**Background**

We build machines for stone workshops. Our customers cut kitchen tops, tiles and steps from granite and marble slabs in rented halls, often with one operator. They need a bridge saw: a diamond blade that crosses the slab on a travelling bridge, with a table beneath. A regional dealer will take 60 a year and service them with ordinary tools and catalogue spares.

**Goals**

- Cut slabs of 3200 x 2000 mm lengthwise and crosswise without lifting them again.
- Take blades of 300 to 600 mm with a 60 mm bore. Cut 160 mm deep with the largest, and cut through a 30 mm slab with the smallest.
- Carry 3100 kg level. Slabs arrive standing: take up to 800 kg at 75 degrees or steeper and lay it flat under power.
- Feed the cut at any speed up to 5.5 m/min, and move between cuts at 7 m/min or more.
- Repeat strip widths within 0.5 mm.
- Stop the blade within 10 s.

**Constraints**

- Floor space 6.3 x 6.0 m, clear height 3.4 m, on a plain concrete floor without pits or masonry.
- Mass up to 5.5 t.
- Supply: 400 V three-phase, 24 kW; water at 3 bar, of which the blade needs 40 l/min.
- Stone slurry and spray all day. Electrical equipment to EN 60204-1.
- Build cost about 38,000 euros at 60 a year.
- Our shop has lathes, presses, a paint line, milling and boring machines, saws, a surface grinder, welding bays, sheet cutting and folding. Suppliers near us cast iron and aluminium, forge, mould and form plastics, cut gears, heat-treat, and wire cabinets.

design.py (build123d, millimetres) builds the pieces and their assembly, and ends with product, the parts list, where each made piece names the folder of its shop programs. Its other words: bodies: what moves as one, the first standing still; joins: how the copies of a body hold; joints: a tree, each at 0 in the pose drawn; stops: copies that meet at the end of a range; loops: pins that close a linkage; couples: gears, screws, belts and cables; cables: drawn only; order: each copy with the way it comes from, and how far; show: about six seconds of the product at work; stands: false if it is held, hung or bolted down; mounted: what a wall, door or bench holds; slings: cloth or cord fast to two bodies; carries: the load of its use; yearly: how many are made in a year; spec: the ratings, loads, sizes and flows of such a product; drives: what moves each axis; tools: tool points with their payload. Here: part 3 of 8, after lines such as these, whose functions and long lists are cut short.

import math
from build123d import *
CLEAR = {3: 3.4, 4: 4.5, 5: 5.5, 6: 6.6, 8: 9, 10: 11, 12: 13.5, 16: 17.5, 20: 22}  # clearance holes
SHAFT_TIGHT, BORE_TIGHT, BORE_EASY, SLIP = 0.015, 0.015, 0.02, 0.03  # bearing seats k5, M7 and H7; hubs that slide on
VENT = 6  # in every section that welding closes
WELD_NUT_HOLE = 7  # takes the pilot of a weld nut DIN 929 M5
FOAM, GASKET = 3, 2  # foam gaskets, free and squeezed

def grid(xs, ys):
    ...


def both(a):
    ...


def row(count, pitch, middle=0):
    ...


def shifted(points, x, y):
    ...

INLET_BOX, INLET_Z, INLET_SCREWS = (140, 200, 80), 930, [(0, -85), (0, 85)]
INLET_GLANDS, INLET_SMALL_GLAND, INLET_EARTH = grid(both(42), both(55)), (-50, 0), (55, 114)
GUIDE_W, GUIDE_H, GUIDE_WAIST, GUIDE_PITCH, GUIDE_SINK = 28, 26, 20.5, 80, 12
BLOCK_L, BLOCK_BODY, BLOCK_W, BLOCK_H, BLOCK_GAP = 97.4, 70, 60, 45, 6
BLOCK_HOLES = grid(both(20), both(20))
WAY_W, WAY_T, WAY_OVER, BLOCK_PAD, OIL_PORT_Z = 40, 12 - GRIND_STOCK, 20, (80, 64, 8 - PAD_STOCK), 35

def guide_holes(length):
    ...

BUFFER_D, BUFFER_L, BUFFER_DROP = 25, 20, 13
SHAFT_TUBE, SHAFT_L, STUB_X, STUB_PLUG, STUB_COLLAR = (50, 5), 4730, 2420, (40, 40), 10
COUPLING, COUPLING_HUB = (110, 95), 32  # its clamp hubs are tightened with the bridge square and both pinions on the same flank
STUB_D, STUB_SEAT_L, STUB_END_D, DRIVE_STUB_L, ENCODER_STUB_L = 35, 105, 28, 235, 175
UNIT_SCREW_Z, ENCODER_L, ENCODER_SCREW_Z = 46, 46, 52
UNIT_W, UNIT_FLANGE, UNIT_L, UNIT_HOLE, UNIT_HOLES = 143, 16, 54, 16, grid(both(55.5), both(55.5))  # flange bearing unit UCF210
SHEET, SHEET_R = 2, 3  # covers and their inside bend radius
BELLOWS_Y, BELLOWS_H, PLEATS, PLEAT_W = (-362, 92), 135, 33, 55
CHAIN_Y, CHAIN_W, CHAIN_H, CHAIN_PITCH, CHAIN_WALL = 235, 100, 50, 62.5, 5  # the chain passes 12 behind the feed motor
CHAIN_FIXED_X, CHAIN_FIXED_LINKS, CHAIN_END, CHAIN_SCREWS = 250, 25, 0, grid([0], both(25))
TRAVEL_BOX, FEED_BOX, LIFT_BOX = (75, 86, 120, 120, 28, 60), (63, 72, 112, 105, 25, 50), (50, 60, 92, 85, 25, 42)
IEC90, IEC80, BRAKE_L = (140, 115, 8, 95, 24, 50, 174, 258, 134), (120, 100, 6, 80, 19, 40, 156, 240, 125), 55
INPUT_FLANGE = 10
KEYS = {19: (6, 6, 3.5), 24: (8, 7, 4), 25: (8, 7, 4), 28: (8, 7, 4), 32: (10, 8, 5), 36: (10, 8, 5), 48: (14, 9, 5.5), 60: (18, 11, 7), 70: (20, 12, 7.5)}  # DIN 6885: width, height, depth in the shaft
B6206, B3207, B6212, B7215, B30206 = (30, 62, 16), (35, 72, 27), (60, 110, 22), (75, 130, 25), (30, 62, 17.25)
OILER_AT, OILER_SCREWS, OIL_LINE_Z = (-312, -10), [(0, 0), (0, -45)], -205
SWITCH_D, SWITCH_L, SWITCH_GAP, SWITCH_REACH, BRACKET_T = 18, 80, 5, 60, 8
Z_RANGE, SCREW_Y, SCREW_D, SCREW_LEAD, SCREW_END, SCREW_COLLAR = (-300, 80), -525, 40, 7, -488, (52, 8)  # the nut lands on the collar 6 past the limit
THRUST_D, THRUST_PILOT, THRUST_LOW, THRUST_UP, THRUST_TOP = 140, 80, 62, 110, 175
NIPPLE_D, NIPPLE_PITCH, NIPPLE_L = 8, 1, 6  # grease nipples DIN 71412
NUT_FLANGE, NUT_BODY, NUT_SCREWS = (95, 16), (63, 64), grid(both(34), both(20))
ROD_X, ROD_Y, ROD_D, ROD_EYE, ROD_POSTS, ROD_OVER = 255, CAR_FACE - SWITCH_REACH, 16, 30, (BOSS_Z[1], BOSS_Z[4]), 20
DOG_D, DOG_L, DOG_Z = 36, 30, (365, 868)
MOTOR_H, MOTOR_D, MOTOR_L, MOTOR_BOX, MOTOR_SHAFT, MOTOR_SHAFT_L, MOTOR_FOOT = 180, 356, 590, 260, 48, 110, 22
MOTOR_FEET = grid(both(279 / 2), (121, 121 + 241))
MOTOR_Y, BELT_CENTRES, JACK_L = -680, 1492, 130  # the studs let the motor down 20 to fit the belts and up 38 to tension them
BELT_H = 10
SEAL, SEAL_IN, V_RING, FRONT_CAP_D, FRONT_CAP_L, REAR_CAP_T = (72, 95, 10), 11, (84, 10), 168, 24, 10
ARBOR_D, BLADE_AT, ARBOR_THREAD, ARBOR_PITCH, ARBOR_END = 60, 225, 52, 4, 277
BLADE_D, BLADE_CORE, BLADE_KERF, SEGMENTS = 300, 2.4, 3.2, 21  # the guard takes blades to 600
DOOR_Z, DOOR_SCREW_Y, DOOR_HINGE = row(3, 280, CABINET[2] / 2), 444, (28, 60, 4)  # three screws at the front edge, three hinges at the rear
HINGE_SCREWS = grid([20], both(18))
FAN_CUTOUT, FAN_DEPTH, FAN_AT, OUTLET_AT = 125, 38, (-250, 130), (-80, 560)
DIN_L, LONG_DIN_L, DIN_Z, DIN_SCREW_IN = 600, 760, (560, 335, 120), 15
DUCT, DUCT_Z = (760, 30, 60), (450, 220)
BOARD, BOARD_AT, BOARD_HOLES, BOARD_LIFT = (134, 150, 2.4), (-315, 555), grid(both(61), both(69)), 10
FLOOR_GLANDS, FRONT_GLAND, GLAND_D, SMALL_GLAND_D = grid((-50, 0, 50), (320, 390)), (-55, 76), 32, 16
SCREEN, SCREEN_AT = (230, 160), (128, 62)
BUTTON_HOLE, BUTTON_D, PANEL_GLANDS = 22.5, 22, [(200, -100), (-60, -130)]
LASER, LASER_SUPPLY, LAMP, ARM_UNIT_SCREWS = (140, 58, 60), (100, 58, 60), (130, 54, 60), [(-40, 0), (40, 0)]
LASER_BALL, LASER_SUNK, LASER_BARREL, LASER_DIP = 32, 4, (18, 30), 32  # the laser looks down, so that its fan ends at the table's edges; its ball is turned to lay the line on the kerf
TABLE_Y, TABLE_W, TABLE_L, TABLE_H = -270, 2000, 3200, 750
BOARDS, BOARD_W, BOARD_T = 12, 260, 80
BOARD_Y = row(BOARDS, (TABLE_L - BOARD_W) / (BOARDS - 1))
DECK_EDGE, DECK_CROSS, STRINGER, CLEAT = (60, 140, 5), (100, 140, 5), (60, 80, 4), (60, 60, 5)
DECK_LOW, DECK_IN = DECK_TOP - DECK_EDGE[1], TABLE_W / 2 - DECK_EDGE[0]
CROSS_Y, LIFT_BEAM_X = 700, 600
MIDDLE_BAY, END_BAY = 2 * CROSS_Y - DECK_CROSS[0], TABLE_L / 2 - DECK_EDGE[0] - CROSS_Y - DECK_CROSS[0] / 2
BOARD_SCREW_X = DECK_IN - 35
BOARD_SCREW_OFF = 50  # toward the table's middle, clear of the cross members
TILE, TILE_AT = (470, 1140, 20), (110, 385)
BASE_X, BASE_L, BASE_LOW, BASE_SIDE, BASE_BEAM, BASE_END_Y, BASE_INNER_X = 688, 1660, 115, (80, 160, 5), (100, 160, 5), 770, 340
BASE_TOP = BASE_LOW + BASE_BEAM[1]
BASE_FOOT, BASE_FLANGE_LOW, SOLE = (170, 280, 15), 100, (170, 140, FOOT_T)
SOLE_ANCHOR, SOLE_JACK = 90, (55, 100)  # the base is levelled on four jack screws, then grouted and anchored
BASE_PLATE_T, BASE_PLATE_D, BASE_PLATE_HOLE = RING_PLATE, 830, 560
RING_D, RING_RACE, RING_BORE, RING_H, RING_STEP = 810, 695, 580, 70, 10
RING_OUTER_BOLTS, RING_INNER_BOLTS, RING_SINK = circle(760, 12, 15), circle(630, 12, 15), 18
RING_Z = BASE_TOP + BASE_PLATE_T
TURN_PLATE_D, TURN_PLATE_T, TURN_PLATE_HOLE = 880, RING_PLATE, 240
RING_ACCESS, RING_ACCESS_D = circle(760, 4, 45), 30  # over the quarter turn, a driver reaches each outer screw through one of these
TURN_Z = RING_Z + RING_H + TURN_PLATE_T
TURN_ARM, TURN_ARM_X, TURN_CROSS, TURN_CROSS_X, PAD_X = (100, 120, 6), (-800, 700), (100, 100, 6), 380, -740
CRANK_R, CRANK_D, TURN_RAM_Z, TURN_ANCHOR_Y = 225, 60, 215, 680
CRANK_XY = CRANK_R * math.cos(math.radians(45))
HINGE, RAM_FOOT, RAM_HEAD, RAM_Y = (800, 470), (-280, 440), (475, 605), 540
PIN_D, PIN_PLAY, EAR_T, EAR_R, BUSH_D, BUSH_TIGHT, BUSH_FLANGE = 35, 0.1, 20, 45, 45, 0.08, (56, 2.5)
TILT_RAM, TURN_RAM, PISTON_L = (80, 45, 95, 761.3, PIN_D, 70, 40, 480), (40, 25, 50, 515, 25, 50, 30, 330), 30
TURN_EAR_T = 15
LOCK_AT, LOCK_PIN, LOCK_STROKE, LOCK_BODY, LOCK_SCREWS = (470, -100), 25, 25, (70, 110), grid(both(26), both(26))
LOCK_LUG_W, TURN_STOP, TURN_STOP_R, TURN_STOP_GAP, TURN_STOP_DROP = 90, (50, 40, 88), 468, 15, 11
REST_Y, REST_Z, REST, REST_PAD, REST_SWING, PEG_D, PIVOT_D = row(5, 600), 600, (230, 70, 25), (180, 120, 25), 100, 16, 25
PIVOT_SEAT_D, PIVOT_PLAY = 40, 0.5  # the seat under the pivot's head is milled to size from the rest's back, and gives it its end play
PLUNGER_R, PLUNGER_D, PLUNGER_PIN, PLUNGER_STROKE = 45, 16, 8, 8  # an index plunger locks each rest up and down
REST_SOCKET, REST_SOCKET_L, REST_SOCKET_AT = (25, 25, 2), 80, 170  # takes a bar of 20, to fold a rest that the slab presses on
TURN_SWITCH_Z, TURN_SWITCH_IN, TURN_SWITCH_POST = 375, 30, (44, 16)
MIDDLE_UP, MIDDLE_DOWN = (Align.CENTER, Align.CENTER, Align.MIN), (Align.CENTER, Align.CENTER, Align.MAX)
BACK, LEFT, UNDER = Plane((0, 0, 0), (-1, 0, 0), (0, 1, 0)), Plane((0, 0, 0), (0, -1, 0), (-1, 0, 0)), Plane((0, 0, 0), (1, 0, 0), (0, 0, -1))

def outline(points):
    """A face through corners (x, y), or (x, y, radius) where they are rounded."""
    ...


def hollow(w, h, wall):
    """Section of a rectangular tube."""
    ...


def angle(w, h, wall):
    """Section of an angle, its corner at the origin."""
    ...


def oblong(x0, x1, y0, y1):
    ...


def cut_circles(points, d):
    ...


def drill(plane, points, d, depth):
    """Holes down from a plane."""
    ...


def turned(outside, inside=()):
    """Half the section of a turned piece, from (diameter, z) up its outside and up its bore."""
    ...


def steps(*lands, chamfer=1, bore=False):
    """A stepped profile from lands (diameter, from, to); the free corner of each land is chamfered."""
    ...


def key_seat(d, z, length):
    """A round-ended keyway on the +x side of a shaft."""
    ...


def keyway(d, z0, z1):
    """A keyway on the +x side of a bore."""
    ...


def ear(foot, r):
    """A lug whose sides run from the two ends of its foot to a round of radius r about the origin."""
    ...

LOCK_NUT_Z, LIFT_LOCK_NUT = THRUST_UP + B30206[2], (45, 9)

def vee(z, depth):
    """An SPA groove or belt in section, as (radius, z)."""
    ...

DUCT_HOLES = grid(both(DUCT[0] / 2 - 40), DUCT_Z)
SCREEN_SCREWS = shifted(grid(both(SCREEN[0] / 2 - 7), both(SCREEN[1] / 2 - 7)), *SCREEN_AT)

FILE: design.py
def make_base_sole():
    with BuildPart() as sole:
        Box(*SOLE, align=(Align.CENTER, Align.MIN, Align.MIN))
        drill(Plane.XY.offset(SOLE[2]), [(0, SOLE_ANCHOR)], CLEAR[20], SOLE[2])
        drill(Plane.XY.offset(SOLE[2]), [SOLE_JACK], 16, SOLE[2])  # M16
    return sole.part


# The turn plate's two lugs meet a set bolt at each end of the quarter turn; y of each stop points away from its lug
LOCK_ANGLE = math.degrees(math.atan2(LOCK_AT[1], LOCK_AT[0]))
TURN_STOPS = [Rot(0, 0, LOCK_ANGLE + s * 90) * Pos(TURN_STOP_R, s * (LOCK_LUG_W / 2 + TURN_STOP_GAP + TURN_STOP[1] / 2)) * Rot(0, 0, 90 - s * 90) for s in (1, -1)]
# Beside each stop a switch faces the tip of the lug, and so tells 0 from 90 degrees
SECTOR_R = math.hypot(*LOCK_AT) + LOCK_LUG_W / 2
TURN_SWITCHES = [Rot(0, 0, LOCK_ANGLE + s * 90) * Pos(SECTOR_R + SWITCH_GAP, 0) for s in (1, -1)]


def make_turn_stop():
    with BuildPart() as post:
        Box(*TURN_STOP, align=MIDDLE_UP)
        drill(BACK.offset(TURN_STOP[1] / 2), [(0, TURN_STOP[2] - TURN_STOP_DROP)], 12, TURN_STOP[1])  # M12
    return post.part


def make_turn_switch_post():
    w, over = TURN_SWITCH_POST
    with BuildPart() as post:
        with BuildSketch(Plane.YZ):
            add(outline([(-w / 2, RING_Z - TURN_SWITCH_Z), (w / 2, RING_Z - TURN_SWITCH_Z), (w / 2, over, 10), (-w / 2, over, 10)]))
            Circle((SWITCH_D + 0.5) / 2, mode=Mode.SUBTRACT)
        extrude(amount=BRACKET_T)
    return post.part


def make_base_plate():
    with BuildPart() as plate:
        with BuildSketch():
            Circle(BASE_PLATE_D / 2)
            for x, y, *_ in [LOCK_AT, *(at.position for at in TURN_STOPS + TURN_SWITCHES)]:
                SlotCenterPoint((0.8 * x, 0.8 * y), (x, y), 130)
            Circle(BASE_PLATE_HOLE / 2, mode=Mode.SUBTRACT)
            cut_circles(RING_OUTER_BOLTS, 16)  # M16
            cut_circles([LOCK_AT], LOCK_PIN + 4)
            cut_circles(shifted(LOCK_SCREWS, *LOCK_AT), CLEAR[8])
        extrude(amount=BASE_PLATE_T)
    return plate.part


LOCK_GUIDE_L = RING_H - 8


def make_lock_guide():
    with BuildPart() as guide:
        revolve(turned(steps((100, 0, LOCK_GUIDE_L)), steps((LOCK_PIN, 0, LOCK_GUIDE_L), bore=True)), Axis.Z)
        drill(Plane.XY.offset(LOCK_GUIDE_L), LOCK_SCREWS, CLEAR[8], LOCK_GUIDE_L)
        drill(Plane.XY.offset(LOCK_GUIDE_L), LOCK_SCREWS, 14, 9)
    return guide.part


def make_turn_ear():
    reach = BASE_END_Y - BASE_BEAM[0] / 2 - TURN_ANCHOR_Y
    with BuildPart() as lug:
        with BuildSketch():
            add(ear([(-50, reach), (50, reach)], 32))
            Circle(TURN_RAM[4] / 2, mode=Mode.SUBTRACT)
        extrude(amount=TURN_EAR_T / 2, both=True)
    return lug.part


CIRCLIPS = {25: (23.9, 1.3, 1.2), 35: (33, 1.6, 1.5)}  # DIN 471: groove, its width, clip


def pin_end(d, z):
    """A pin's lands from the far side of its lugs on: the circlip's groove and the end beyond it."""
    groove, width, _ = CIRCLIPS[d]
    return [(d - PIN_PLAY, z), (groove, z), (groove, z + width), (d - PIN_PLAY, z + width), (d - PIN_PLAY, z + 5), (d - PIN_PLAY - 2, z + 6)]


def headed_pin(d, grip):
    revolve(turned([(d + 8, -6), (d + 10, -5), (d + 10, 0), (d - PIN_PLAY, 0), *pin_end(d, grip + 0.3)]), Axis.Z)


TURN_PIN_GRIP, RAM_PIN_GRIP, HINGE_PIN_GRIP = TURN_RAM[6] + 1 + 2 * TURN_EAR_T, TILT_RAM[6] + 1 + 2 * EAR_T, TURN_ARM[0] + 2 * EAR_T


def make_turn_pin():
    with BuildPart() as pin:
        headed_pin(TURN_RAM[4], TURN_PIN_GRIP)
    return pin.part


def make_ram_pin():
    with BuildPart() as pin:
        headed_pin(PIN_D, RAM_PIN_GRIP)
    return pin.part


def make_hinge_pin():
    with BuildPart() as pin:
        headed_pin(PIN_D, HINGE_PIN_GRIP)
    return pin.part


# ---- Turning frame
LOCK_HOLES = [LOCK_AT, (-LOCK_AT[1], LOCK_AT[0])]  # for 0 and 90 degrees


def make_turn_plate():
    with BuildPart() as plate:
        with BuildSketch():
            Circle(TURN_PLATE_D / 2)
            for x, y in LOCK_HOLES:
                SlotCenterPoint((0.8 * x, 0.8 * y), (x, y), LOCK_LUG_W)
            with BuildLine():
                rim = CenterArc((0, 0), SECTOR_R, LOCK_ANGLE, 90)
                Polyline(rim @ 1, (0, 0), rim @ 0)
            make_face()  # the sector between the lugs keeps the lock pin down until a hole is over it
            Circle(TURN_PLATE_HOLE / 2, mode=Mode.SUBTRACT)
            cut_circles(RING_ACCESS, RING_ACCESS_D)
            cut_circles(RING_INNER_BOLTS, CLEAR[16])
            cut_circles(LOCK_HOLES, LOCK_PIN)
            cut_circles([(CRANK_XY, CRANK_XY)], 40.5)
        extrude(amount=TURN_PLATE_T)
    return plate.part


CRANK_L = RING_Z + RING_H - TURN_RAM_Z - TURN_RAM[6] / 2 - 0.5


def make_crank_post():
    pin = TURN_RAM[4]
    with BuildPart() as post:
        revolve(turned([*steps((40, 4 - TURN_PLATE_T, 0), (CRANK_D, 0, CRANK_L)), (pin - PIN_PLAY, CRANK_L), *pin_end(pin, CRANK_L + TURN_RAM[6] + 1)]), Axis.Z)
    return post.part


def make_turn_arm():
    with BuildPart() as beam:
        extrude(Plane.YZ * hollow(*TURN_ARM), amount=TURN_ARM_X[1] - TURN_ARM_X[0])
    return beam.part


def make_turn_cross_beam():
    with BuildPart() as beam:
        extrude(Plane.XZ * hollow(*TURN_CROSS), amount=CROSS_Y - TURN_ARM[0] / 2, both=True)
        drill(UNDER.offset(TURN_CROSS[1] / 2), [(0, 400)], VENT, TURN_CROSS[2])
    return beam.part


def make_deck_pad():
    with BuildPart() as pad:
        Box(80, 70, DECK_LOW - TURN_Z - TURN_ARM[1], align=MIDDLE_UP)
    return pad.part


def make_hinge_cheek():
    x, z = TURN_ARM_X[1] - HINGE[0] - 120, TURN_Z - HINGE[1]
    with BuildPart() as cheek:
        with BuildSketch(Plane.XZ):
            add(ear([(x, z + 14), (x, z + TURN_ARM[1] - 14)], EAR_R))
            Circle(PIN_D / 2, mode=Mode.SUBTRACT)
        extrude(amount=EAR_T / 2, both=True)
    return cheek.part


def ram_ear(reach, half):
    with BuildSketch(Plane.XZ) as side:
        add(ear([(-reach, -half), (-reach, half)], 38))
        Circle(PIN_D / 2, mode=Mode.SUBTRACT)
    extrude(side.sketch, amount=EAR_T / 2, both=True)


def make_ram_foot_ear():
    with BuildPart() as lug:
        ram_ear(RAM_FOOT[0] + TURN_CROSS_X - TURN_CROSS[0] / 2, 40)
    return lug.part


# ---- Tilting deck
def make_ram_head_ear():
    with BuildPart() as lug:
        ram_ear(LIFT_BEAM_X - DECK_CROSS[0] / 2 - RAM_HEAD[0], 55)
    return lug.part


def mitred(length):
    w = DECK_EDGE[0] / 2
    extrude(Plane.YZ * hollow(*DECK_EDGE), amount=length / 2, both=True)
    extrude(outline([(-length / 2, -w), (length / 2, -w), (length / 2 - 2 * w, w), (2 * w - length / 2, w)]), amount=DECK_EDGE[1], both=True, mode=Mode.INTERSECT)
    drill(UNDER.offset(DECK_EDGE[1] / 2), [(0, 0)], VENT, DECK_EDGE[2])


def make_deck_side():
    with BuildPart() as tube:
        mitred(TABLE_L)
    return tube.part


def make_deck_end():
    with BuildPart() as tube:
        mitred(TABLE_W)
    return tube.part


def deck_tube(section, length):
    extrude(Plane.YZ * hollow(*section), amount=length / 2, both=True)
    drill(UNDER.offset(section[1] / 2), [(0, 0)], VENT, section[2])


def make_deck_cross():
    with BuildPart() as tube:
        deck_tube(DECK_CROSS, 2 * DECK_IN)
    return tube.part


def make_deck_lift_beam():
    with BuildPart() as tube:
        deck_tube(DECK_CROSS, MIDDLE_BAY)
    return tube.part


def make_middle_stringer():
    with BuildPart() as tube:
        deck_tube(STRINGER, MIDDLE_BAY)
    return tube.part


def make_end_stringer():
    with BuildPart() as tube:
        deck_tube(STRINGER, END_BAY)
    return tube.part

BOARD_SCREW_Y = [y - math.copysign(BOARD_SCREW_OFF, y) for y in BOARD_Y]


def make_board_cleat():
    with BuildPart() as cleat:
        extrude(Plane.ZX * angle(*CLEAT), amount=25, both=True)
        drill(Plane.XY.offset(CLEAT[2]), [(DECK_IN - BOARD_SCREW_X, 0)], CLEAR[8], CLEAT[2])
    return cleat.part


def make_deck_ear():
    rise = DECK_LOW - HINGE[1]
    with BuildPart() as lug:
        with BuildSketch(Plane.XZ):
            add(ear([(-70, rise), (70, rise)], EAR_R))
            Circle(BUSH_D / 2, mode=Mode.SUBTRACT)
        extrude(amount=EAR_T / 2, both=True)
    return lug.part


def make_hinge_bush():
    with BuildPart() as bush:  # its bore closes to the pin's size as it is pressed in
        revolve(turned(steps((BUSH_D + BUSH_TIGHT, -EAR_T, 0), (BUSH_FLANGE[0], 0, BUSH_FLANGE[1]), chamfer=0.5), steps((PIN_D + 0.05, -EAR_T, BUSH_FLANGE[1]), chamfer=0.5, bore=True)), Axis.Z)
    return bush.part


def make_deck_board():
    with BuildPart() as board:
        Box(TABLE_W, BOARD_W, BOARD_T, align=MIDDLE_UP)
        drill(UNDER, grid(both(BOARD_SCREW_X), [-BOARD_SCREW_OFF]), 6, 50)  # the screws stay 20 under the blade's kerfs
    return board.part


PEG_SIDE = REST[1] / 2 + PEG_D / 2
PEGS = [(85, -PEG_SIDE), tuple(Vector(50, PEG_SIDE).rotate(Axis.Z, REST_SWING))[:2]]


def make_rest_pad():
    with BuildPart() as pad:
        with BuildSketch(Plane.YZ):
            with Locations((20, 0)):
                RectangleRounded(*REST_PAD[:2], 6)
            Circle(10, mode=Mode.SUBTRACT)  # M20
            cut_circles([tuple(Vector(PLUNGER_R, 0).rotate(Axis.Z, turn))[:2] for turn in (0, REST_SWING)], PLUNGER_PIN + 0.5)
        extrude(amount=REST_PAD[2])
    return pad.part


def make_rest_peg():
    with BuildPart() as peg:
        Cylinder(PEG_D / 2, REST[2], align=MIDDLE_UP)
    return peg.part


def make_slab_rest():
    l, w, t = REST
    with BuildPart() as rest:
        with BuildSketch(Plane.YZ):
            add(outline([(0, -w / 2), (l, -w / 2, 6), (l, w / 2, 6), (0, w / 2)]))
            Circle(w / 2)
            Circle(PIVOT_D / 2, mode=Mode.SUBTRACT)
            cut_circles([(PLUNGER_R, 0)], PLUNGER_D)  # M16 x 1.5
        extrude(amount=t)
        drill(Plane.YZ.offset(t), [(0, 0)], PIVOT_SEAT_D, PIVOT_PLAY)
    return rest.part


def make_rest_socket():
    with BuildPart() as socket:
        extrude(Plane.XZ * hollow(*REST_SOCKET), amount=REST_SOCKET_L / 2, both=True)
    return socket.part


# ---- Standard fasteners, keys and bearings
CAP_HEADS = {3: (5.5, 2.5), 4: (7, 3), 5: (8.5, 4), 6: (10, 5), 8: (13, 6), 10: (16, 8), 12: (18, 10), 14: (21, 12), 16: (24, 14)}  # ISO 4762: head, key
BUTTON_HEADS = {5: (9.5, 2.75, 3), 6: (10.5, 3.3, 4), 8: (14, 4.4, 5), 10: (17.5, 5.5, 6)}  # ISO 7380: head, height, key
HEXAGONS = {4: (7, 2.8, 3.2), 6: (10, 4, 5.2), 8: (13, 5.3, 6.8), 12: (18, 7.5, 10.8), 16: (24, 10, 14.8), 20: (30, 12.5, 18)}  # across flats, bolt head, nut


def hexagon(flats, z0, z1, mode=Mode.ADD):
    with BuildSketch(Plane.XY.offset(z0)) as section:
        RegularPolygon(flats / 2, 6, major_radius=False)
    extrude(section.sketch, amount=z1 - z0, mode=mode)


def rod(d, z0, z1, mode=Mode.ADD):
    with Locations((0, 0, z0)):
        Cylinder(d / 2, z1 - z0, align=MIDDLE_UP, mode=mode)


def make_cap_screw(d, length):
    head, key = CAP_HEADS[d]
    with BuildPart() as screw:
        rod(d, -length, 0)
        rod(head, 0, d)
        hexagon(key, 0.45 * d, d, Mode.SUBTRACT)
    return screw.part


def make_button_screw(d, length):
    head, high, key = BUTTON_HEADS[d]
    with BuildPart() as screw:
        revolve(turned([(d, -length), (d, 0), (head, 0), (head, 0.15 * high), (0.85 * head, 0.55 * high), (1.25 * key, high)]), Axis.Z)
        hexagon(key, 0.4 * high, high, Mode.SUBTRACT)
    return screw.part


def make_countersunk_screw(d, length):
    with BuildPart() as screw:
        revolve(turned([(d, -length), (d, -0.62 * d), (2.24 * d, 0)]), Axis.Z)
        hexagon(BUTTON_HEADS[d][2], -0.4 * d, 0, Mode.SUBTRACT)
    return screw.part


def make_set_screw(d, length):
    with BuildPart() as screw:
        rod(d, -length, 0)
        hexagon(d / 2, -0.5 * d, 0, Mode.SUBTRACT)
    return screw.part


def make_bolt(d, length):
    with BuildPart() as bolt:
        rod(d, -length, 0)
        hexagon(HEXAGONS[d][0], 0, HEXAGONS[d][1])
    return bolt.part


def make_nut(d, flats=None, high=None):
    with BuildPart() as nut:
        hexagon(flats or HEXAGONS[d][0], 0, high or HEXAGONS[d][2])
        rod(d, 0, 30, Mode.SUBTRACT)
    return nut.part


def make_weld_nut():
    with BuildPart() as nut:
        hexagon(10, 0, 4)
        rod(WELD_NUT_HOLE - 0.04, -0.7, 0)
        rod(5, -1, 4, Mode.SUBTRACT)
    return nut.part


def make_stud(d, length):
    with BuildPart() as stud:
        rod(d, -length, 0)
    return stud.part


def make_ring(bore, outside, high):
    with BuildPart() as ring:
        rod(outside, 0, high)
        rod(bore, 0, high, Mode.SUBTRACT)
    return ring.part


def make_circlip(d):
    groove, _, t = CIRCLIPS[d]
    with BuildPart() as clip:
        rod(d + 7, 0, t)
        rod(groove, 0, t, Mode.SUBTRACT)
        Box(d, 4, t, align=(Align.MIN, Align.CENTER, Align.MIN), mode=Mode.SUBTRACT)
    return clip.part


def make_bearing_nut(d, outside, high):
    with BuildPart() as nut:
        rod(outside, 0, high)
        rod(d, 0, high, Mode.SUBTRACT)
        with PolarLocations(outside / 2, 4):
            Box(5, 6, high, align=MIDDLE_UP, mode=Mode.SUBTRACT)
    return nut.part


def make_key(d, length):
    w, h, depth = KEYS[d]
    with BuildPart() as key:
        with BuildSketch(Plane.YZ.offset(d / 2 - depth)):
            with Locations((0, length / 2)):
                SlotOverall(length, w, rotation=90)
        extrude(amount=h)
    return key.part


def raceway(d, z0, z1, depth):
    middle = (z0 + z1) / 2
    return [(d, z0), (d, middle - depth), (d + 2 * depth, middle), (d, middle + depth), (d, z1)]


def make_inner_ring(size):
    bore, outside, width = size
    with BuildPart() as ring:
        revolve(turned(raceway((bore + outside) / 2 - 0.1, 0, width, 3), [(bore, 0), (bore, width)]), Axis.Z)
    return ring.part


def make_outer_ring(size):
    bore, outside, width = size
    with BuildPart() as ring:
        revolve(turned([(outside, 0), (outside, width)], raceway((bore + outside) / 2, 0, width, 3)), Axis.Z)
    return ring.part


def make_bearing_unit_housing():
    with BuildPart() as housing:
        with BuildSketch():
            RectangleRounded(UNIT_W, UNIT_W, 16)
            cut_circles(UNIT_HOLES, UNIT_HOLE)
        extrude(amount=UNIT_FLANGE)
        rod(112, 0, 40)
        revolve(turned(raceway(72, 0, 40, 4)), Axis.Z, mode=Mode.SUBTRACT)
    return housing.part


def make_bearing_unit_insert():
    with BuildPart() as insert:
        revolve(turned(raceway(71.9, 3, 37, 4) + [(62, 37), (62, UNIT_L)], [(SHAFT_TUBE[0], 3), (SHAFT_TUBE[0], UNIT_L)]), Axis.Z)
        drill(LEFT.offset(31), [(0, UNIT_SCREW_Z)], 6, 10)
    return insert.part


def make_shaft_coupling():
    """Two slit clamp hubs with their screws, and a steel bellows between them; the stub's end is at z = 0."""
    d, length = COUPLING
    folds = [(d - 22 + 14 * (k % 2), z) for k, z in enumerate(row(9, (length - 2 * COUPLING_HUB) / 8, -length / 2))]
    hubs = both(length / 2 - COUPLING_HUB / 2)
    with BuildPart() as coupling:
        revolve(turned([(d, -length), (d, COUPLING_HUB - length), *folds, (d, -COUPLING_HUB), (d, 0)],
                       [(SHAFT_TUBE[0], -length), (SHAFT_TUBE[0], COUPLING_HUB - length), (d - 30, COUPLING_HUB - length), (d - 30, -COUPLING_HUB), (STUB_PLUG[0], -COUPLING_HUB), (STUB_PLUG[0], 0)]), Axis.Z)
        with Locations(*[(0, d / 2, z - length / 2) for z in hubs]):
            Box(2, d, COUPLING_HUB, mode=Mode.SUBTRACT)
        screws = [(0.35 * d, z - length / 2) for z in hubs]
        drill(Plane.YZ.offset(d / 2), screws, 18, d / 2 - 14)
        with Locations(*[Plane.YZ.location * Pos(*p) for p in screws]):
            Cylinder(5, 28)
        with Locations(*[Plane.YZ.offset(14).location * Pos(*p) for p in screws]):
            Cylinder(8, 10, align=MIDDLE_UP)
    return coupling.part


def make_buffer():
    with BuildPart() as buffer:
        revolve(turned([(6, -10), (6, 0), (BUFFER_D, 0), (BUFFER_D, BUFFER_L - 3), (BUFFER_D - 6, BUFFER_L)]), Axis.Z)
    return buffer.part


def make_grease_nipple():
    with BuildPart() as nipple:
        rod(NIPPLE_D, -NIPPLE_L, 0)
        hexagon(9, 0, 3)
        revolve(turned([(5, 3), (4.5, 6), (6.5, 7.5), (4, 10)]), Axis.Z)
    return nipple.part


def make_v_ring():
    d, w = V_RING
    with BuildPart() as ring:  # its lip is at z = 0, and its bore is stretched over the shaft
        revolve(turned([(d + 2, 0), (d - 6, 4), (d, 5), (d - 2, w)], [(d, 0), (SEAL[0] - 2, 4), (SEAL[0] - 2, w)]), Axis.Z)
    return ring.part


def make_shoulder_screw():
    with BuildPart() as screw:
        rod(20, -REST[2] - REST_PAD[2] + 1, 0)
        rod(PIVOT_D - 0.1, -REST[2], 0)
        rod(36, 0, 16)
        hexagon(12, 6, 16, Mode.SUBTRACT)
    return screw.part


PLUNGER_THREAD, PLUNGER_HEX = REST[2] - 1, 10


def make_plunger_body():
    with BuildPart() as body:
        rod(PLUNGER_D, -PLUNGER_THREAD, 0)
        hexagon(19, 0, PLUNGER_HEX)
        rod(PLUNGER_PIN + 0.1, -PLUNGER_THREAD, PLUNGER_HEX, Mode.SUBTRACT)
        rod(12, -16, PLUNGER_STROKE - 12, Mode.SUBTRACT)
    return body.part


def make_plunger_pin():
    tip = -PLUNGER_THREAD - PLUNGER_STROKE
    with BuildPart() as pin:  # its spring is inside the body
        revolve(turned([(PLUNGER_PIN - 1, tip), (PLUNGER_PIN, tip + 0.5), (PLUNGER_PIN, -16), (11.9, -16), (11.9, -12), (PLUNGER_PIN, -12), (PLUNGER_PIN, PLUNGER_HEX),
                        (16, PLUNGER_HEX), (16, PLUNGER_HEX + 10), (31, PLUNGER_HEX + 15), (31, PLUNGER_HEX + 19), (22, PLUNGER_HEX + 23)]), Axis.Z)
    return pin.part


# ---- Linear guides
def guide_section(play):
    w, n, h = GUIDE_W / 2 + play, GUIDE_WAIST / 2 + play, GUIDE_H
    half = [(w, 0), (w, h * 0.45 + play), (n, h * 0.58 + play), (n, h * 0.68 - play), (w, h * 0.8 - play), (w, h * 0.95 + play), (w - h * 0.05, h + play)]
    return Plane.YZ * outline(half + [(-y, z) for y, z in half[::-1]])


def make_guide(length):
    with BuildPart() as rail:
        extrude(guide_section(0), amount=length / 2, both=True)
        drill(Plane.XY.offset(GUIDE_H), grid(guide_holes(length), [0]), CLEAR[8], GUIDE_H)
        drill(Plane.XY.offset(GUIDE_H), grid(guide_holes(length), [0]), 14, GUIDE_SINK)
    return rail.part


def make_guide_block():
    with BuildPart() as block:
        with Locations((0, 0, BLOCK_GAP)):
            Box(BLOCK_BODY, BLOCK_W, BLOCK_H - BLOCK_GAP, align=MIDDLE_UP)
            Box(BLOCK_L, BLOCK_W - 2, BLOCK_H - BLOCK_GAP - 2, align=MIDDLE_UP)  # end caps with their wipers
        extrude(guide_section(0.04), amount=BLOCK_L, both=True, mode=Mode.SUBTRACT)
        drill(Plane.XY.offset(BLOCK_H), BLOCK_HOLES, 8, 12)
        for end in (Plane.YZ, LEFT):
            drill(end.offset(BLOCK_L / 2), [(0, OIL_PORT_Z)], 5, 6)  # oil ports
    return block.part


# ---- Motors and worm reducers. A reducer stands on z = 0 round its output; its worm lies along y
def reducer_screws(size):
    r = size[5] * math.sqrt(2)
    return [(r * math.cos(math.radians(a)), r * math.sin(math.radians(a))) for a in (45, -45, 120, -120)]


def worm_line(size, way=1):
    """The motor's flange face, z along the worm into the reducer."""
    return Plane((-size[0], way * size[3], size[2] / 2), (1, 0, 0), (0, -way, 0))


def worm_sizes(size):
    """Diameters of the wheel and the worm, and the length from the motor's face to the worm's far end."""
    return 1.56 * size[0], 0.44 * size[0] - 1, size[3] + size[1] - 8


def make_reducer(size, motor, way=1):
    centres, half, width, face, bore, _ = size
    wheel, worm, reach = worm_sizes(size)
    line = worm_line(size, way)
    with BuildPart() as case:
        with BuildSketch():
            RectangleRounded(2 * half, 2 * half, 10)
        extrude(amount=width)
        with Locations(line.location * Pos(0, 0, face)):
            Box(1.24 * centres, 1.3 * centres, 2 * half)
            Cylinder(0.42 * centres, half + 6, align=MIDDLE_UP)  # cap over the worm's far bearing
        with Locations(line.location):
            Cylinder(motor[0] / 2, INPUT_FLANGE, align=MIDDLE_UP)
            Cylinder(0.55 * centres, face, align=MIDDLE_UP)
            Cylinder(motor[4] / 2 + 0.05, reach + 0.5, align=MIDDLE_UP, mode=Mode.SUBTRACT)
        with Locations(line.location * Pos(0, 0, face)):
            Cylinder(worm / 2 + 2, centres + 0.2, mode=Mode.SUBTRACT)
        with Locations(*[(half, 0, z) for z in row(4, width / 5, width / 2)]):
            Box(8, 2 * half - 50, width / 9, mode=Mode.SUBTRACT)  # cooling ribs
        with BuildSketch(Plane.XZ.offset(way * half)):
            with Locations((half / 5, width / 2)):
                RectangleRounded(half, 0.6 * width, 8)
        extrude(amount=-way * 5, mode=Mode.SUBTRACT)  # sunk panel beside the cap
        rod(bore + 15.1, 0, width, Mode.SUBTRACT)
        rod(wheel + 4, 0.3 * width - 0.1, 0.7 * width + 0.1, Mode.SUBTRACT)
        drill(Plane.XY.offset(width), reducer_screws(size), CLEAR[8], width)
        drill(Plane.XY.offset(width), reducer_screws(size), 14, 9)
    return case.part


def make_worm_wheel(size):
    width, bore = size[2], size[4]
    with BuildPart() as wheel:
        rod(bore + 15, 0, width)
        rod(worm_sizes(size)[0], 0.3 * width, 0.7 * width)
        rod(bore, 0, width, Mode.SUBTRACT)
        keyway(bore, 0, width)
    return wheel.part


def finned(d, z0, z1, fins, skip=()):
    with BuildSketch(Plane.XY.offset(z0)) as section:
        Circle(0.44 * d)
        with Locations(*[Rot(0, 0, 360 * k / fins) * Pos(0.46 * d, 0) for k in range(fins) if k not in skip]):
            Rectangle(0.08 * d, 0.018 * d)
    extrude(section.sketch, amount=z1 - z0)


def cowl(d, end, length):
    """A fan cowl with its air slots, from the motor's far end."""
    revolve(turned([(0.86 * d, end), (d, end + 0.07 * d), (d, end + length)], [(0, end), (0, end + 2), (0.85 * d, end + 2), (d - 4, end + 0.07 * d + 1), (d - 4, end + length - 4), (0, end + length - 4), (0, end + length)][1:-1] + [(0, end + length)]), Axis.Z)
    with Locations(*[(x, 0, end) for x in row(7, 0.085 * d)]):
        Box(0.04 * d, 0.55 * d, 6, mode=Mode.SUBTRACT)


def terminal_box(width, top, z, d):
    with Locations((0, top, z)):
        Box(width, top - 0.4 * d, width, align=(Align.CENTER, Align.MAX, Align.CENTER))
        Box(width + 4, 8, width + 4, align=(Align.CENTER, Align.MAX, Align.CENTER))


def motor_zones(motor, brake):
    """The far end, and where the finned stator ends and begins."""
    return -motor[7] - brake, 0.4 * motor[6] - motor[7], -0.25 * motor[6]


def make_motor(motor, brake=0):
    flange, d = motor[0], motor[6]
    end, back, front = motor_zones(motor, brake)
    with BuildPart() as housing:
        rod(flange, front, 0)
        rod(0.96 * d, front - 20, front)
        finned(d, back, front, 24)
        cowl(d, end, back - end)
        terminal_box(0.56 * d, motor[8], front - 0.34 * d, d)
        rod(motor[4] + 0.1, back - 5, 0, Mode.SUBTRACT)
        rod(0.5 * d + 1, back + 14.9, front - 14.9, Mode.SUBTRACT)
    return housing.part


def make_motor_brake(motor):
    _, back, _ = motor_zones(motor, BRAKE_L)
    with BuildPart() as brake:
        rod(0.72 * motor[6], back - 4 - BRAKE_L, back - 4)
        rod(motor[4] + 0.1, back - 4 - BRAKE_L, back, Mode.SUBTRACT)
    return brake.part


def fan(d, z):
    with Locations((0, 0, z)):
        Cylinder(0.12 * d, 0.14 * d)
        with PolarLocations(0.22 * d, 6):
            Box(0.28 * d, 3, 0.14 * d)


def make_worm_rotor(size, motor, brake=0):
    end, back, front = motor_zones(motor, brake)
    _, worm, reach = worm_sizes(size)
    with BuildPart() as rotor:
        rod(motor[4], end + 0.12 * motor[6], reach)
        rod(0.5 * motor[6], back + 15, front - 15)
        rod(worm, size[3] - size[0] / 2, size[3] + size[0] / 2)
        fan(motor[6], end + 0.18 * motor[6])
    return rotor.part


MAIN_BACK, MAIN_FRONT = 0.35 * MOTOR_D - MOTOR_L, -70


def make_main_motor():
    with BuildPart() as housing:
        revolve(turned([(0.92 * MOTOR_D, MAIN_FRONT), (0.92 * MOTOR_D, -45), (150, -22), (130, -6)]), Axis.Z)
        finned(MOTOR_D, MAIN_BACK, MAIN_FRONT, 36, skip=(21, 22, 23, 24, 30, 31, 32, 33))
        cowl(MOTOR_D, -MOTOR_L, MAIN_BACK + MOTOR_L)
        terminal_box(170, MOTOR_BOX, -240, MOTOR_D)
        for side in (-1, 1):
            foot = [(side * x, y - MOTOR_H) for x, y in ((172, 0), (172, MOTOR_FOOT), (112, MOTOR_FOOT), (104, 80), (70, 60), (90, 0))]
            extrude(Plane.XY.offset(-MOTOR_FEET[1][1] - 28) * outline(foot), amount=MOTOR_FEET[1][1] - MOTOR_FEET[0][1] + 56)
        drill(Plane((0, MOTOR_FOOT - MOTOR_H, 0), (1, 0, 0), (0, 1, 0)), MOTOR_FEET, 14.5, MOTOR_FOOT)
        rod(60.1, MAIN_BACK - 5, 0, Mode.SUBTRACT)
        rod(171, MAIN_BACK + 39.9, MAIN_FRONT - 39.9, Mode.SUBTRACT)
    return housing.part


def make_main_rotor():
    with BuildPart() as rotor:
        rod(60, 0.1 * MOTOR_D - MOTOR_L, 0)
        rod(170, MAIN_BACK + 40, MAIN_FRONT - 40)
        rod(MOTOR_SHAFT - SLIP, 0, MOTOR_SHAFT_L)
        fan(MOTOR_D, 0.17 * MOTOR_D - MOTOR_L)
        add(Pos(0, 0, 10) * make_key(MOTOR_SHAFT, 85))
    return rotor.part


def make_belt():
    section = outline(vee(0, BELT_H))
    with BuildPart() as belt:
        revolve(Plane.XZ * section, -Axis.Z, 180)
        revolve(Pos(0, BELT_CENTRES) * (Plane.XZ * section), Axis((0, BELT_CENTRES, 0), (0, 0, 1)), 180)
        for turn in (0, 180):
            extrude(Rot(0, 0, turn) * (Plane.XZ * section), amount=BELT_CENTRES, dir=(0, 1, 0))
    return belt.part


def make_blade():
    r = BLADE_D / 2
    with BuildPart() as blade:
        rod(BLADE_D, *both(BLADE_KERF / 2))
        rod(BLADE_D - 20, *both(BLADE_KERF / 2), Mode.SUBTRACT)
        rod(BLADE_D - 20, *both(BLADE_CORE / 2))
        rod(ARBOR_D, -5, 5, Mode.SUBTRACT)
        with PolarLocations(r - 6, SEGMENTS):
            Box(28, 5, 5, mode=Mode.SUBTRACT)  # gullets between the diamond segments
    return blade.part


LIFT_KEY = (THRUST_TOP + 12, 63)


def make_lift_screw():
    with BuildPart() as screw:  # Tr40 x 7, with its end machined and its collar pinned on by its maker
        revolve(turned(steps((SCREW_COLLAR[0], SCREW_END - SCREW_COLLAR[1], SCREW_END), (SCREW_D, SCREW_END, THRUST_LOW), (B30206[0] + SHAFT_TIGHT, THRUST_LOW, LOCK_NUT_Z - 2), (B30206[0], LOCK_NUT_Z - 2, LOCK_NUT_Z + 12),
                             (LIFT_BOX[4] - SLIP, LOCK_NUT_Z + 12, THRUST_TOP + LIFT_BOX[2] - 4))), Axis.Z)
        key_seat(LIFT_BOX[4], *LIFT_KEY)
    return screw.part


def make_lift_nut():
    with BuildPart() as nut:
        rod(NUT_FLANGE[0], -NUT_FLANGE[1], 0)
        rod(NUT_BODY[0], -NUT_FLANGE[1] - NUT_BODY[1], 0)
        rod(SCREW_D + 0.1, -100, 0, Mode.SUBTRACT)
        drill(Plane.XY, NUT_SCREWS, CLEAR[8], NUT_FLANGE[1])
    return nut.part


def make_encoder():
    with BuildPart() as case:
        with BuildSketch():
            add(outline([(0, -40), (45, -72, 6), (72, -72, 6), (72, 72, 6), (45, 72, 6), (0, 40)]))
            cut_circles(reducer_screws(TRAVEL_BOX)[:2], CLEAR[8])
        extrude(amount=3)
        rod(80, 0, ENCODER_L)
        revolve(turned(raceway(40.1, 0, ENCODER_L, 3)), Axis.Z, mode=Mode.SUBTRACT)
    return case.part


def make_encoder_hub():
    with BuildPart() as hub:
        revolve(turned(raceway(40, 0, ENCODER_L, 3)[:-1] + [(40, ENCODER_L + 12)], [(STUB_END_D, 0), (STUB_END_D, ENCODER_L + 12)]), Axis.Z)
        drill(LEFT.offset(20), [(0, ENCODER_SCREW_Z)], 6, 10)
    return hub.part


# ---- Hydraulics and slewing ring. A cylinder lies closed along x from its rear pin
ALONG_X = Plane.YZ.location


def ram_eye(ram, x, way):
    pin, eye, width = ram[4:7]
    with Locations(Pos(x, 0, 0) * Rot(90, 0, 0)):
        Cylinder(eye / 2, width)
    with Locations((x + way * (eye / 4 + 8), 0, 0)):
        Box(eye / 2 + 16, width, 0.8 * eye)
    with Locations(Pos(x, 0, 0) * Rot(90, 0, 0)):
        Cylinder(pin / 2, width, mode=Mode.SUBTRACT)


def ram_ports(ram):
    return ram[5] / 2 + 55, ram[3] - ram[5] / 2 - 85


def make_ram_barrel(ram):
    bore, rod_d, tube, closed, _, eye, _, stroke = ram
    neck = eye / 2 + 12
    with BuildPart() as barrel:
        add(ALONG_X * make_stud(tube, closed - 2 * neck - 12).moved(Pos(0, 0, closed - neck - 12)))
        with Locations(*[(x, 0, 0) for x in ram_ports(ram)]):
            Cylinder(14, tube / 2 + 10, align=MIDDLE_UP)
        drill(Plane.YZ.offset(closed - neck - 12), [(0, 0)], rod_d + 0.1, closed - 2 * neck - 32)
        drill(Plane.YZ.offset(neck + 20 + PISTON_L + stroke), [(0, 0)], bore, PISTON_L + stroke)
        ram_eye(ram, 0, 1)
    return barrel.part


def make_ram_rod(ram):
    bore, rod_d, _, closed, _, eye, _, _ = ram
    neck = eye / 2 + 12
    with BuildPart() as piston:
        with Locations(ALONG_X * Pos(0, 0, neck + 20)):
            Cylinder(bore / 2 - 0.05, PISTON_L, align=MIDDLE_UP)
            Cylinder(rod_d / 2, closed - 2 * neck - 20, align=MIDDLE_UP)
        ram_eye(ram, closed, -1)
    return piston.part


def make_lock_cylinder():
    side, high = LOCK_BODY
    with BuildPart() as body:
        Box(side, side, high, align=MIDDLE_DOWN)
        rod(LOCK_PIN, -30, 0, Mode.SUBTRACT)
        rod(40, -50 - LOCK_STROKE, -30, Mode.SUBTRACT)
        drill(Plane.XY, LOCK_SCREWS, 8, 16)
    return body.part


def make_lock_pin():
    tip = TURN_Z - BASE_TOP - 2
    with BuildPart() as pin:
        revolve(turned([(39.9, -50), (39.9, -30), (LOCK_PIN - 0.04, -30), (LOCK_PIN - 0.04, tip - 8), (LOCK_PIN - 4, tip)]), Axis.Z)  # its tapered tip draws the table home
    return pin.part


def make_slewing_outer_ring():
    top = RING_H - RING_STEP
    with BuildPart() as ring:
        revolve(turned([(RING_D, 0), (RING_D, top)], [(RING_RACE + 0.1, 0), *raceway(RING_RACE + 0.1, RING_STEP, top, 10)[1:]]), Axis.Z)
        drill(Plane.XY.offset(top), RING_OUTER_BOLTS, CLEAR[16], top)
        drill(Plane.XY.offset(top), RING_OUTER_BOLTS, 26, RING_SINK)
    return ring.part


def make_slewing_inner_ring():
    with BuildPart() as ring:
        revolve(turned([*raceway(RING_RACE, RING_STEP, RING_H - RING_STEP, 10)[:-1], (RING_RACE, RING_H)], [(RING_BORE, RING_STEP), (RING_BORE, RING_H)]), Axis.Z)
        drill(Plane.XY.offset(RING_H), RING_INNER_BOLTS, 16, 30)
    return ring.part


def make_power_pack():
    with BuildPart() as pack:
        with BuildSketch():
            RectangleRounded(560, 360, 20)
        extrude(amount=270)  # tank
        with Locations((0, 0, 270)):
            Box(580, 380, 8, align=MIDDLE_UP)
        add(Pos(60, 70, 385) * ALONG_X * Rot(0, 0, 90) * make_motor(IEC90))
        with Locations(Pos(60, 70, 385) * ALONG_X):
            Cylinder(55, 130, align=MIDDLE_UP)  # gear pump
        with Locations((-10, 70, 278), (140, 70, 278)):
            Box(90, 120, 60, align=MIDDLE_UP)
        with Locations((0, -120, 278)):
            Box(260, 90, 70, align=MIDDLE_UP)  # manifold with relief and load-holding valves
        with Locations(*[(x, -120, 348) for x in row(3, 80)]):
            Box(46, 70, 50, align=MIDDLE_UP)  # size 6 valves and their solenoids
        with Locations(*[Pos(x, -120, 374) * Rot(90, 0, 0) for x in row(3, 80)]):
            Cylinder(20, 190)
        with Locations((-230, -120, 278)):
            Cylinder(28, 45, align=MIDDLE_UP)  # filler
    return pack.part


def make_tile():
    with BuildPart() as tile:
        Box(*TILE, align=MIDDLE_UP)
    return tile.part


# ---- Bellows, drag chain and fittings
def make_bellows(length):
    """A pleated hood along x: where the top folds out, the sides fold in."""
    depth = round(math.sqrt(PLEAT_W ** 2 - (length / (2 * PLEATS)) ** 2))

    def section(k, inset):
        side, top = (depth, 0) if k % 2 else (0, depth)
        y0, y1, z = BELLOWS_Y[0] + side + inset, BELLOWS_Y[1] - side - inset, BELLOWS_H - 1 - top - inset
        corner, low = (4 if k % 2 else 6), 3 - 2 * inset
        x = SHEET + (length - 2 * SHEET) * k / (2 * PLEATS)
        return Wire.make_polygon([(x, y0, low), (x, y0, z - corner), (x, y0 + corner, z), (x, y1 - corner, z), (x, y1, z - corner), (x, y1, low)])

    outer, inner = (Solid.make_loft([section(k, inset) for k in range(2 * PLEATS + 1)], ruled=True) for inset in (0, 1.5))
    with BuildPart() as bellows:
        add(outer)
        add(inner, mode=Mode.SUBTRACT)
        for x in (0, length - SHEET):
            with BuildSketch(Plane.YZ.offset(x)):
                add(oblong(*BELLOWS_Y, 3, BELLOWS_H - 1))
                add(oblong(BELLOWS_Y[0] + 35, BELLOWS_Y[1] - 28, 0, BELLOWS_H - 55), mode=Mode.SUBTRACT)
            extrude(amount=SHEET)
    return bellows.part


def chain_pins(slopes):
    pins = [(0, 0)]
    for slope in map(math.radians, slopes):
        pins.append((pins[-1][0] - CHAIN_PITCH * math.cos(slope), pins[-1][1] - CHAIN_PITCH * math.sin(slope)))
    return pins


def make_chain_run(slopes, open_links=0):
    """One run of the drag chain, from the pin at its end bracket."""
    pins, wall, half = chain_pins(slopes), CHAIN_WALL, CHAIN_W / 2
    links = [Pos((a[0] + b[0]) / 2, 0, (a[1] + b[1]) / 2) * Rot(0, -slope, 0) for a, b, slope in zip(pins, pins[1:], slopes)]
    with BuildPart() as run:
        for k, link in enumerate(links):
            with BuildSketch(*[Plane(link * Pos(0, y, 0) * Rot(90, 0, 0)) for y in both(half - wall / 2 - 0.5 - k % 2)]):
                SlotCenterToCenter(CHAIN_PITCH, CHAIN_H - 2 * (k % 2))
            extrude(amount=wall / 2 - 0.5, both=True)
        bars = [link * Pos(0, 0, side * (CHAIN_H / 2 - 3)) for k, link in enumerate(links) for side in (-1, 1) if k and (side < 0 or k < len(links) - open_links)]
        with Locations(*bars):
            Box(16, CHAIN_W - 6, 3)
        with Locations(*[Pos(x, y, z) * Rot(90, 0, 0) for x, z in pins for y in both(half - 1.5)]):
            Cylinder(7, 3)
        with Locations((0, 0, 3 - CHAIN_H / 2)):
            Box(40, CHAIN_W - 4, 6)
        drill(Plane.XY.offset(6 - CHAIN_H / 2), CHAIN_SCREWS, CLEAR[6], 6)
    return run.part


NOZZLE_PATH = [(0, 0), (0, -18), (-10, -36), (-30, -46), *[(-30 - 19 * k, -46 - 9.5 * k) for k in range(1, 7)]]
NOZZLE_TIP, NOZZLE_BORE = (NOZZLE_PATH[-1][0] - 36, NOZZLE_PATH[-1][1] - 18), 8


def make_nozzle():
    runs = [(Vector(a[0], 0, a[1]), Vector(b[0] - a[0], 0, b[1] - a[1])) for a, b in zip(NOZZLE_PATH, NOZZLE_PATH[1:] + [NOZZLE_TIP])]
    joints = [Plane(start, (0, 1, 0), run).location for start, run in runs]
    with BuildPart() as hose:
        rod(12, 0, 8)
        hexagon(15, -8, 0)
        for at, (_, run) in zip(joints, runs):
            with Locations(at):
                Cone(7, NOZZLE_BORE / 2 + 1.5, run.length, align=MIDDLE_UP)
        with Locations(*joints[1:]):
            Sphere(9)
            Sphere(NOZZLE_BORE / 2 + 1, mode=Mode.SUBTRACT)
        for at, (_, run) in zip(joints, runs):
            with Locations(at):
                Cylinder(NOZZLE_BORE / 2, run.length, align=MIDDLE_UP, mode=Mode.SUBTRACT)
        rod(NOZZLE_BORE, 0, 8, Mode.SUBTRACT)
    return hose.part


def make_water_valve():
    with BuildPart() as valve:
        rod(20, -12, 0)
        hexagon(26, 0, 55)
        rod(19, 55, 80)  # hose tail
        with Locations((0, 13, 28)):
            Box(12, 12, 12, align=(Align.CENTER, Align.MIN, Align.CENTER))
        with Locations((0, 25, 22)):
            Box(12, 3, 70, align=(Align.CENTER, Align.MIN, Align.MIN))  # lever
        rod(12, -12, 80, Mode.SUBTRACT)
    return valve.part


def make_water_filter():
    with BuildPart() as bowl:
        revolve(turned([(BUTTON_D, -16), (BUTTON_D, 0), (48, 0), (48, 16), (42, 18), (42, 54), (30, 62)]), Axis.Z)
    return bowl.part


def make_oiler():
    with BuildPart() as oiler:
        with BuildSketch():
            with Locations((0, -5)):
                RectangleRounded(74, 135, 6)
        extrude(amount=50)
        with Locations(Pos(0, 62, 27) * Rot(-90, 0, 0)):
            Cylinder(15, 10, align=MIDDLE_UP)
        with Locations(Pos(0, 72, 27) * Rot(-90, 0, 0)):
            Cylinder(26, 16, align=MIDDLE_UP)  # filler cap
        with Locations(*[Pos(x, -72, 27) * Rot(90, 0, 0) for x in both(16)]):
            Cylinder(9, 34, align=MIDDLE_UP)  # pump and outlet
        with BuildSketch(Plane.XY.offset(50)):
            with Locations((0, -5)):
                SlotOverall(115, 24, rotation=90)
        extrude(amount=-4, mode=Mode.SUBTRACT)  # level window
        drill(Plane.XY.offset(50), OILER_SCREWS, CLEAR[5], 50)
        drill(Plane.XY.offset(50), OILER_SCREWS, 10, 43)
    return oiler.part


DOG_STUD = DOG_D / 2 + 6 - (ROD_D + 0.5) / 2


def make_dog_knob():
    with BuildPart() as knob:
        rod(8, -DOG_STUD - 0.25, 4)
        with Locations((0, 0, 14)):
            Sphere(15)
    return knob.part


# ---- Electrics
def make_proximity_switch():
    with BuildPart() as switch:
        revolve(turned([(SWITCH_D - 2, 0), (SWITCH_D, 1), (SWITCH_D, SWITCH_L - 8), (10, SWITCH_L)]), Axis.Z)
    return switch.part


def make_operator(head, handle=None):
    """A 22 mm panel operator: its head in front of the panel, its contacts behind."""
    with BuildPart() as operator:
        revolve(turned([(20, -52), (20, -18), (BUTTON_D, -18), (BUTTON_D, 0), *head]), Axis.Z)
        if handle:
            with Locations((0, 0, head[-1][1])):
                Box(*handle, align=MIDDLE_UP)
    return operator.part


BUTTON_HEAD = [(34, 0), (34, 9), (31, 12), (25, 12), (24, 10)]
KNOB_HEAD = [(44, 0), (44, 3), (32, 5), (28, 24), (24, 26)]
SELECTOR_HEAD = [(46, 0), (46, 4), (34, 6), (32, 12)]
STOP_HEAD = [(32, 0), (32, 16), (24, 16), (24, 22), (58, 22), (58, 28), (44, 36), (20, 39)]


def make_touch_screen():
    w, h = SCREEN
    with BuildPart() as screen:
        with BuildSketch():
            RectangleRounded(w, h, 6)
            cut_circles(shifted(SCREEN_SCREWS, -SCREEN_AT[0], -SCREEN_AT[1]), CLEAR[4])
        extrude(amount=7)
        Box(w - 32, h - 32, 40, align=MIDDLE_DOWN)
        with Locations((0, 0, 7)):
            Box(w - 44, h - 44, 2, align=MIDDLE_DOWN, mode=Mode.SUBTRACT)
    return screen.part


def make_touch_display():
    with BuildPart() as display:  # resistive, with a polyester face
        Box(SCREEN[0] - 47, SCREEN[1] - 47, 1.5, align=MIDDLE_UP)
    return display.part


def make_gland(d):
    with BuildPart() as gland:
        rod(d, -12, 0)
        hexagon(d + 5, 0, 6)
        revolve(turned([(d, 6), (d + 3, 8), (d + 3, 22), (d - 4, 30)]), Axis.Z)
        rod(0.8 * d, -12, 30, Mode.SUBTRACT)
    return gland.part


def make_boxed_unit(size, screws, d, lens=False):
    """A sealed box with a lid; its screws bear on the floor of two wells."""
    w, h, depth = size
    with BuildPart() as box:
        with BuildSketch():
            RectangleRounded(w, h, 5)
        extrude(amount=depth - 10)
        with BuildSketch(Plane.XY.offset(depth - 10)):
            RectangleRounded(w - 2, h - 2, 5)
        extrude(amount=10)
        drill(Plane.XY.offset(depth), screws, CLEAR[d], depth)
        drill(Plane.XY.offset(depth), screws, 2 * d + 1, depth - 6)
        if lens:
            drill(Plane.XY.offset(depth), [(0, 0)], 26, 6)
    return box.part


def make_laser_mount():
    centre = LASER[2] - LASER_SUNK
    with BuildPart() as mount:
        add(make_boxed_unit(LASER, ARM_UNIT_SCREWS, 5))
        with Locations(Pos(0, 0, centre - 8) * Rot(0, 90, 0)):
            Cylinder(5, LASER[0] + 8)  # heads of the screws that aim and lock the ball
        drill(Plane.XY.offset(LASER[2]), ARM_UNIT_SCREWS, 11, LASER[2] - 6)
        with Locations((0, 0, centre)):
            Sphere(LASER_BALL / 2, mode=Mode.SUBTRACT)
    return mount.part


def make_line_laser():
    """From the middle of its ball; it shines along z, out of a hood."""
    d, length = LASER_BARREL
    with BuildPart() as laser:
        Sphere(LASER_BALL / 2)
        rod(d, 0, length)
        drill(Plane.XY.offset(length), [(0, 0)], d - 4, 10)
    return laser.part

def make_inlet_box():
    face = Plane.XY.offset(INLET_BOX[2])
    with BuildPart() as box:
        add(make_boxed_unit(INLET_BOX, INLET_SCREWS, 6))
        drill(face, INLET_GLANDS, GLAND_D, 15)
        drill(face, [INLET_SMALL_GLAND], SMALL_GLAND_D, 15)
        with Locations(face):
            Cylinder(24, 8, align=MIDDLE_UP)
            Box(12, 44, 28, align=MIDDLE_UP)  # the isolator's handle
    return box.part


def make_gasket(w, h, r, wide):
    with BuildPart() as gasket:
        with BuildSketch():
            RectangleRounded(w, h, r)
            RectangleRounded(w - 2 * wide, h - 2 * wide, r - wide, mode=Mode.SUBTRACT)
        extrude(amount=-FOAM)
    return gasket.part


def make_door_hinge():
    leaf, h, t = DOOR_HINGE
    with BuildPart() as hinge:
        with BuildSketch():
            add(angle(leaf, leaf, t))
            with Locations((5, 5)):
                Circle(5)
        extrude(amount=h / 2, both=True)
        drill(Plane.XZ, HINGE_SCREWS, 5, t)
    return hinge.part


def make_din_rail(length):
    half = [(12.5, 1), (12.5, 7.5), (17.5, 7.5), (17.5, 6.5), (13.5, 6.5), (13.5, 0)]
    with BuildPart() as rail:
        extrude(Plane.YZ * outline(half + [(-y, z) for y, z in half[::-1]]), amount=length / 2, both=True)
        drill(Plane.XY.offset(1), grid(both(length / 2 - DIN_SCREW_IN), [0]), CLEAR[5], 1)
    return rail.part


def make_cabinet_filter(fan):
    """A louvred grille that snaps into a square cut-out, with or without a fan behind it."""
    collar, depth = FAN_CUTOUT - 0.4, FAN_DEPTH if fan else 14
    with BuildPart() as grille:
        with BuildSketch():
            RectangleRounded(150, 150, 6)
            with GridLocations(0, 15, 1, 7):
                Rectangle(112, 10, mode=Mode.SUBTRACT)
        extrude(amount=6)
        Box(collar, collar, depth, align=MIDDLE_DOWN)
        for s in both(1):
            extrude(Plane.XZ * outline([(s * collar / 2, -SHEET), (s * (FAN_CUTOUT / 2 + 0.6), -SHEET), (s * collar / 2, -8)]), amount=15, both=True)
        if fan:
            rod(118, -depth, 0, Mode.SUBTRACT)
            rod(48, 4 - depth, 1)
            with PolarLocations(38, 7):
                with Locations(Pos(0, 0, -depth / 2) * Rot(40, 0, 0)):
                    Box(36, 20, 1.5)
        else:
            Box(collar - 6, collar - 6, depth, align=MIDDLE_DOWN, mode=Mode.SUBTRACT)
    return grille.part


def make_switchgear(size, poles):
    """A unit that clips on a 35 mm DIN rail, with a row of terminals above and below its front."""
    w, h, depth = size
    with BuildPart() as unit:
        side = [(-h / 2, 4), (-17, 4), (-17, 6.45), (-17.55, 6.45), (-17.55, 7.5), (17.55, 7.5), (17.55, 6.45), (17, 6.45), (17, 4), (h / 2, 4),
                (h / 2, 0.7 * depth), (h / 2 - 15, 0.7 * depth), (h / 2 - 15, depth), (15 - h / 2, depth), (15 - h / 2, 0.7 * depth), (-h / 2, 0.7 * depth)]
        extrude(Plane.YZ * outline(side), amount=w / 2, both=True)
        drill(Plane.XY.offset(0.7 * depth), grid(row(poles, w / poles), both(h / 2 - 7.5)), min(8, 0.6 * w / poles), 6)
    return unit.part


def make_duct():
    l, w, h = DUCT
    with BuildPart() as duct:
        Box(l, w, h, align=MIDDLE_UP)
        with Locations((0, 0, 2)):
            Box(l, w - 4, h, align=MIDDLE_UP, mode=Mode.SUBTRACT)
        with Locations(*[(x, 0, 14) for x in row(19, 40)]):
            Box(16, w, h, align=MIDDLE_UP, mode=Mode.SUBTRACT)
        drill(Plane.XY.offset(2), [(x, 0) for x, _ in DUCT_HOLES[::2]], CLEAR[5], 2)
    return duct.part


def make_board_standoff():
    with BuildPart() as standoff:
        hexagon(5.5, 0, BOARD_LIFT)
        rod(3, -5, 0)
        rod(3, BOARD_LIFT - 6, BOARD_LIFT, Mode.SUBTRACT)
    return standoff.part


# ---- Where the pieces stand
AT, BODY = {}, {}


def place(name, body, places):
    """The places of a piece's copies, and the body that carries them, or one body for each."""
    AT[name] = list(places)
    BODY[name] = [body] * len(AT[name]) if isinstance(body, str) else body


def facing(way, across=None):
    return Plane((0, 0, 0), across or ((1, 0, 0) if not way[0] else (0, 1, 0)), way).location


def on(frame, points, z=0):
    return [frame * Pos(*p, z) for p in points]
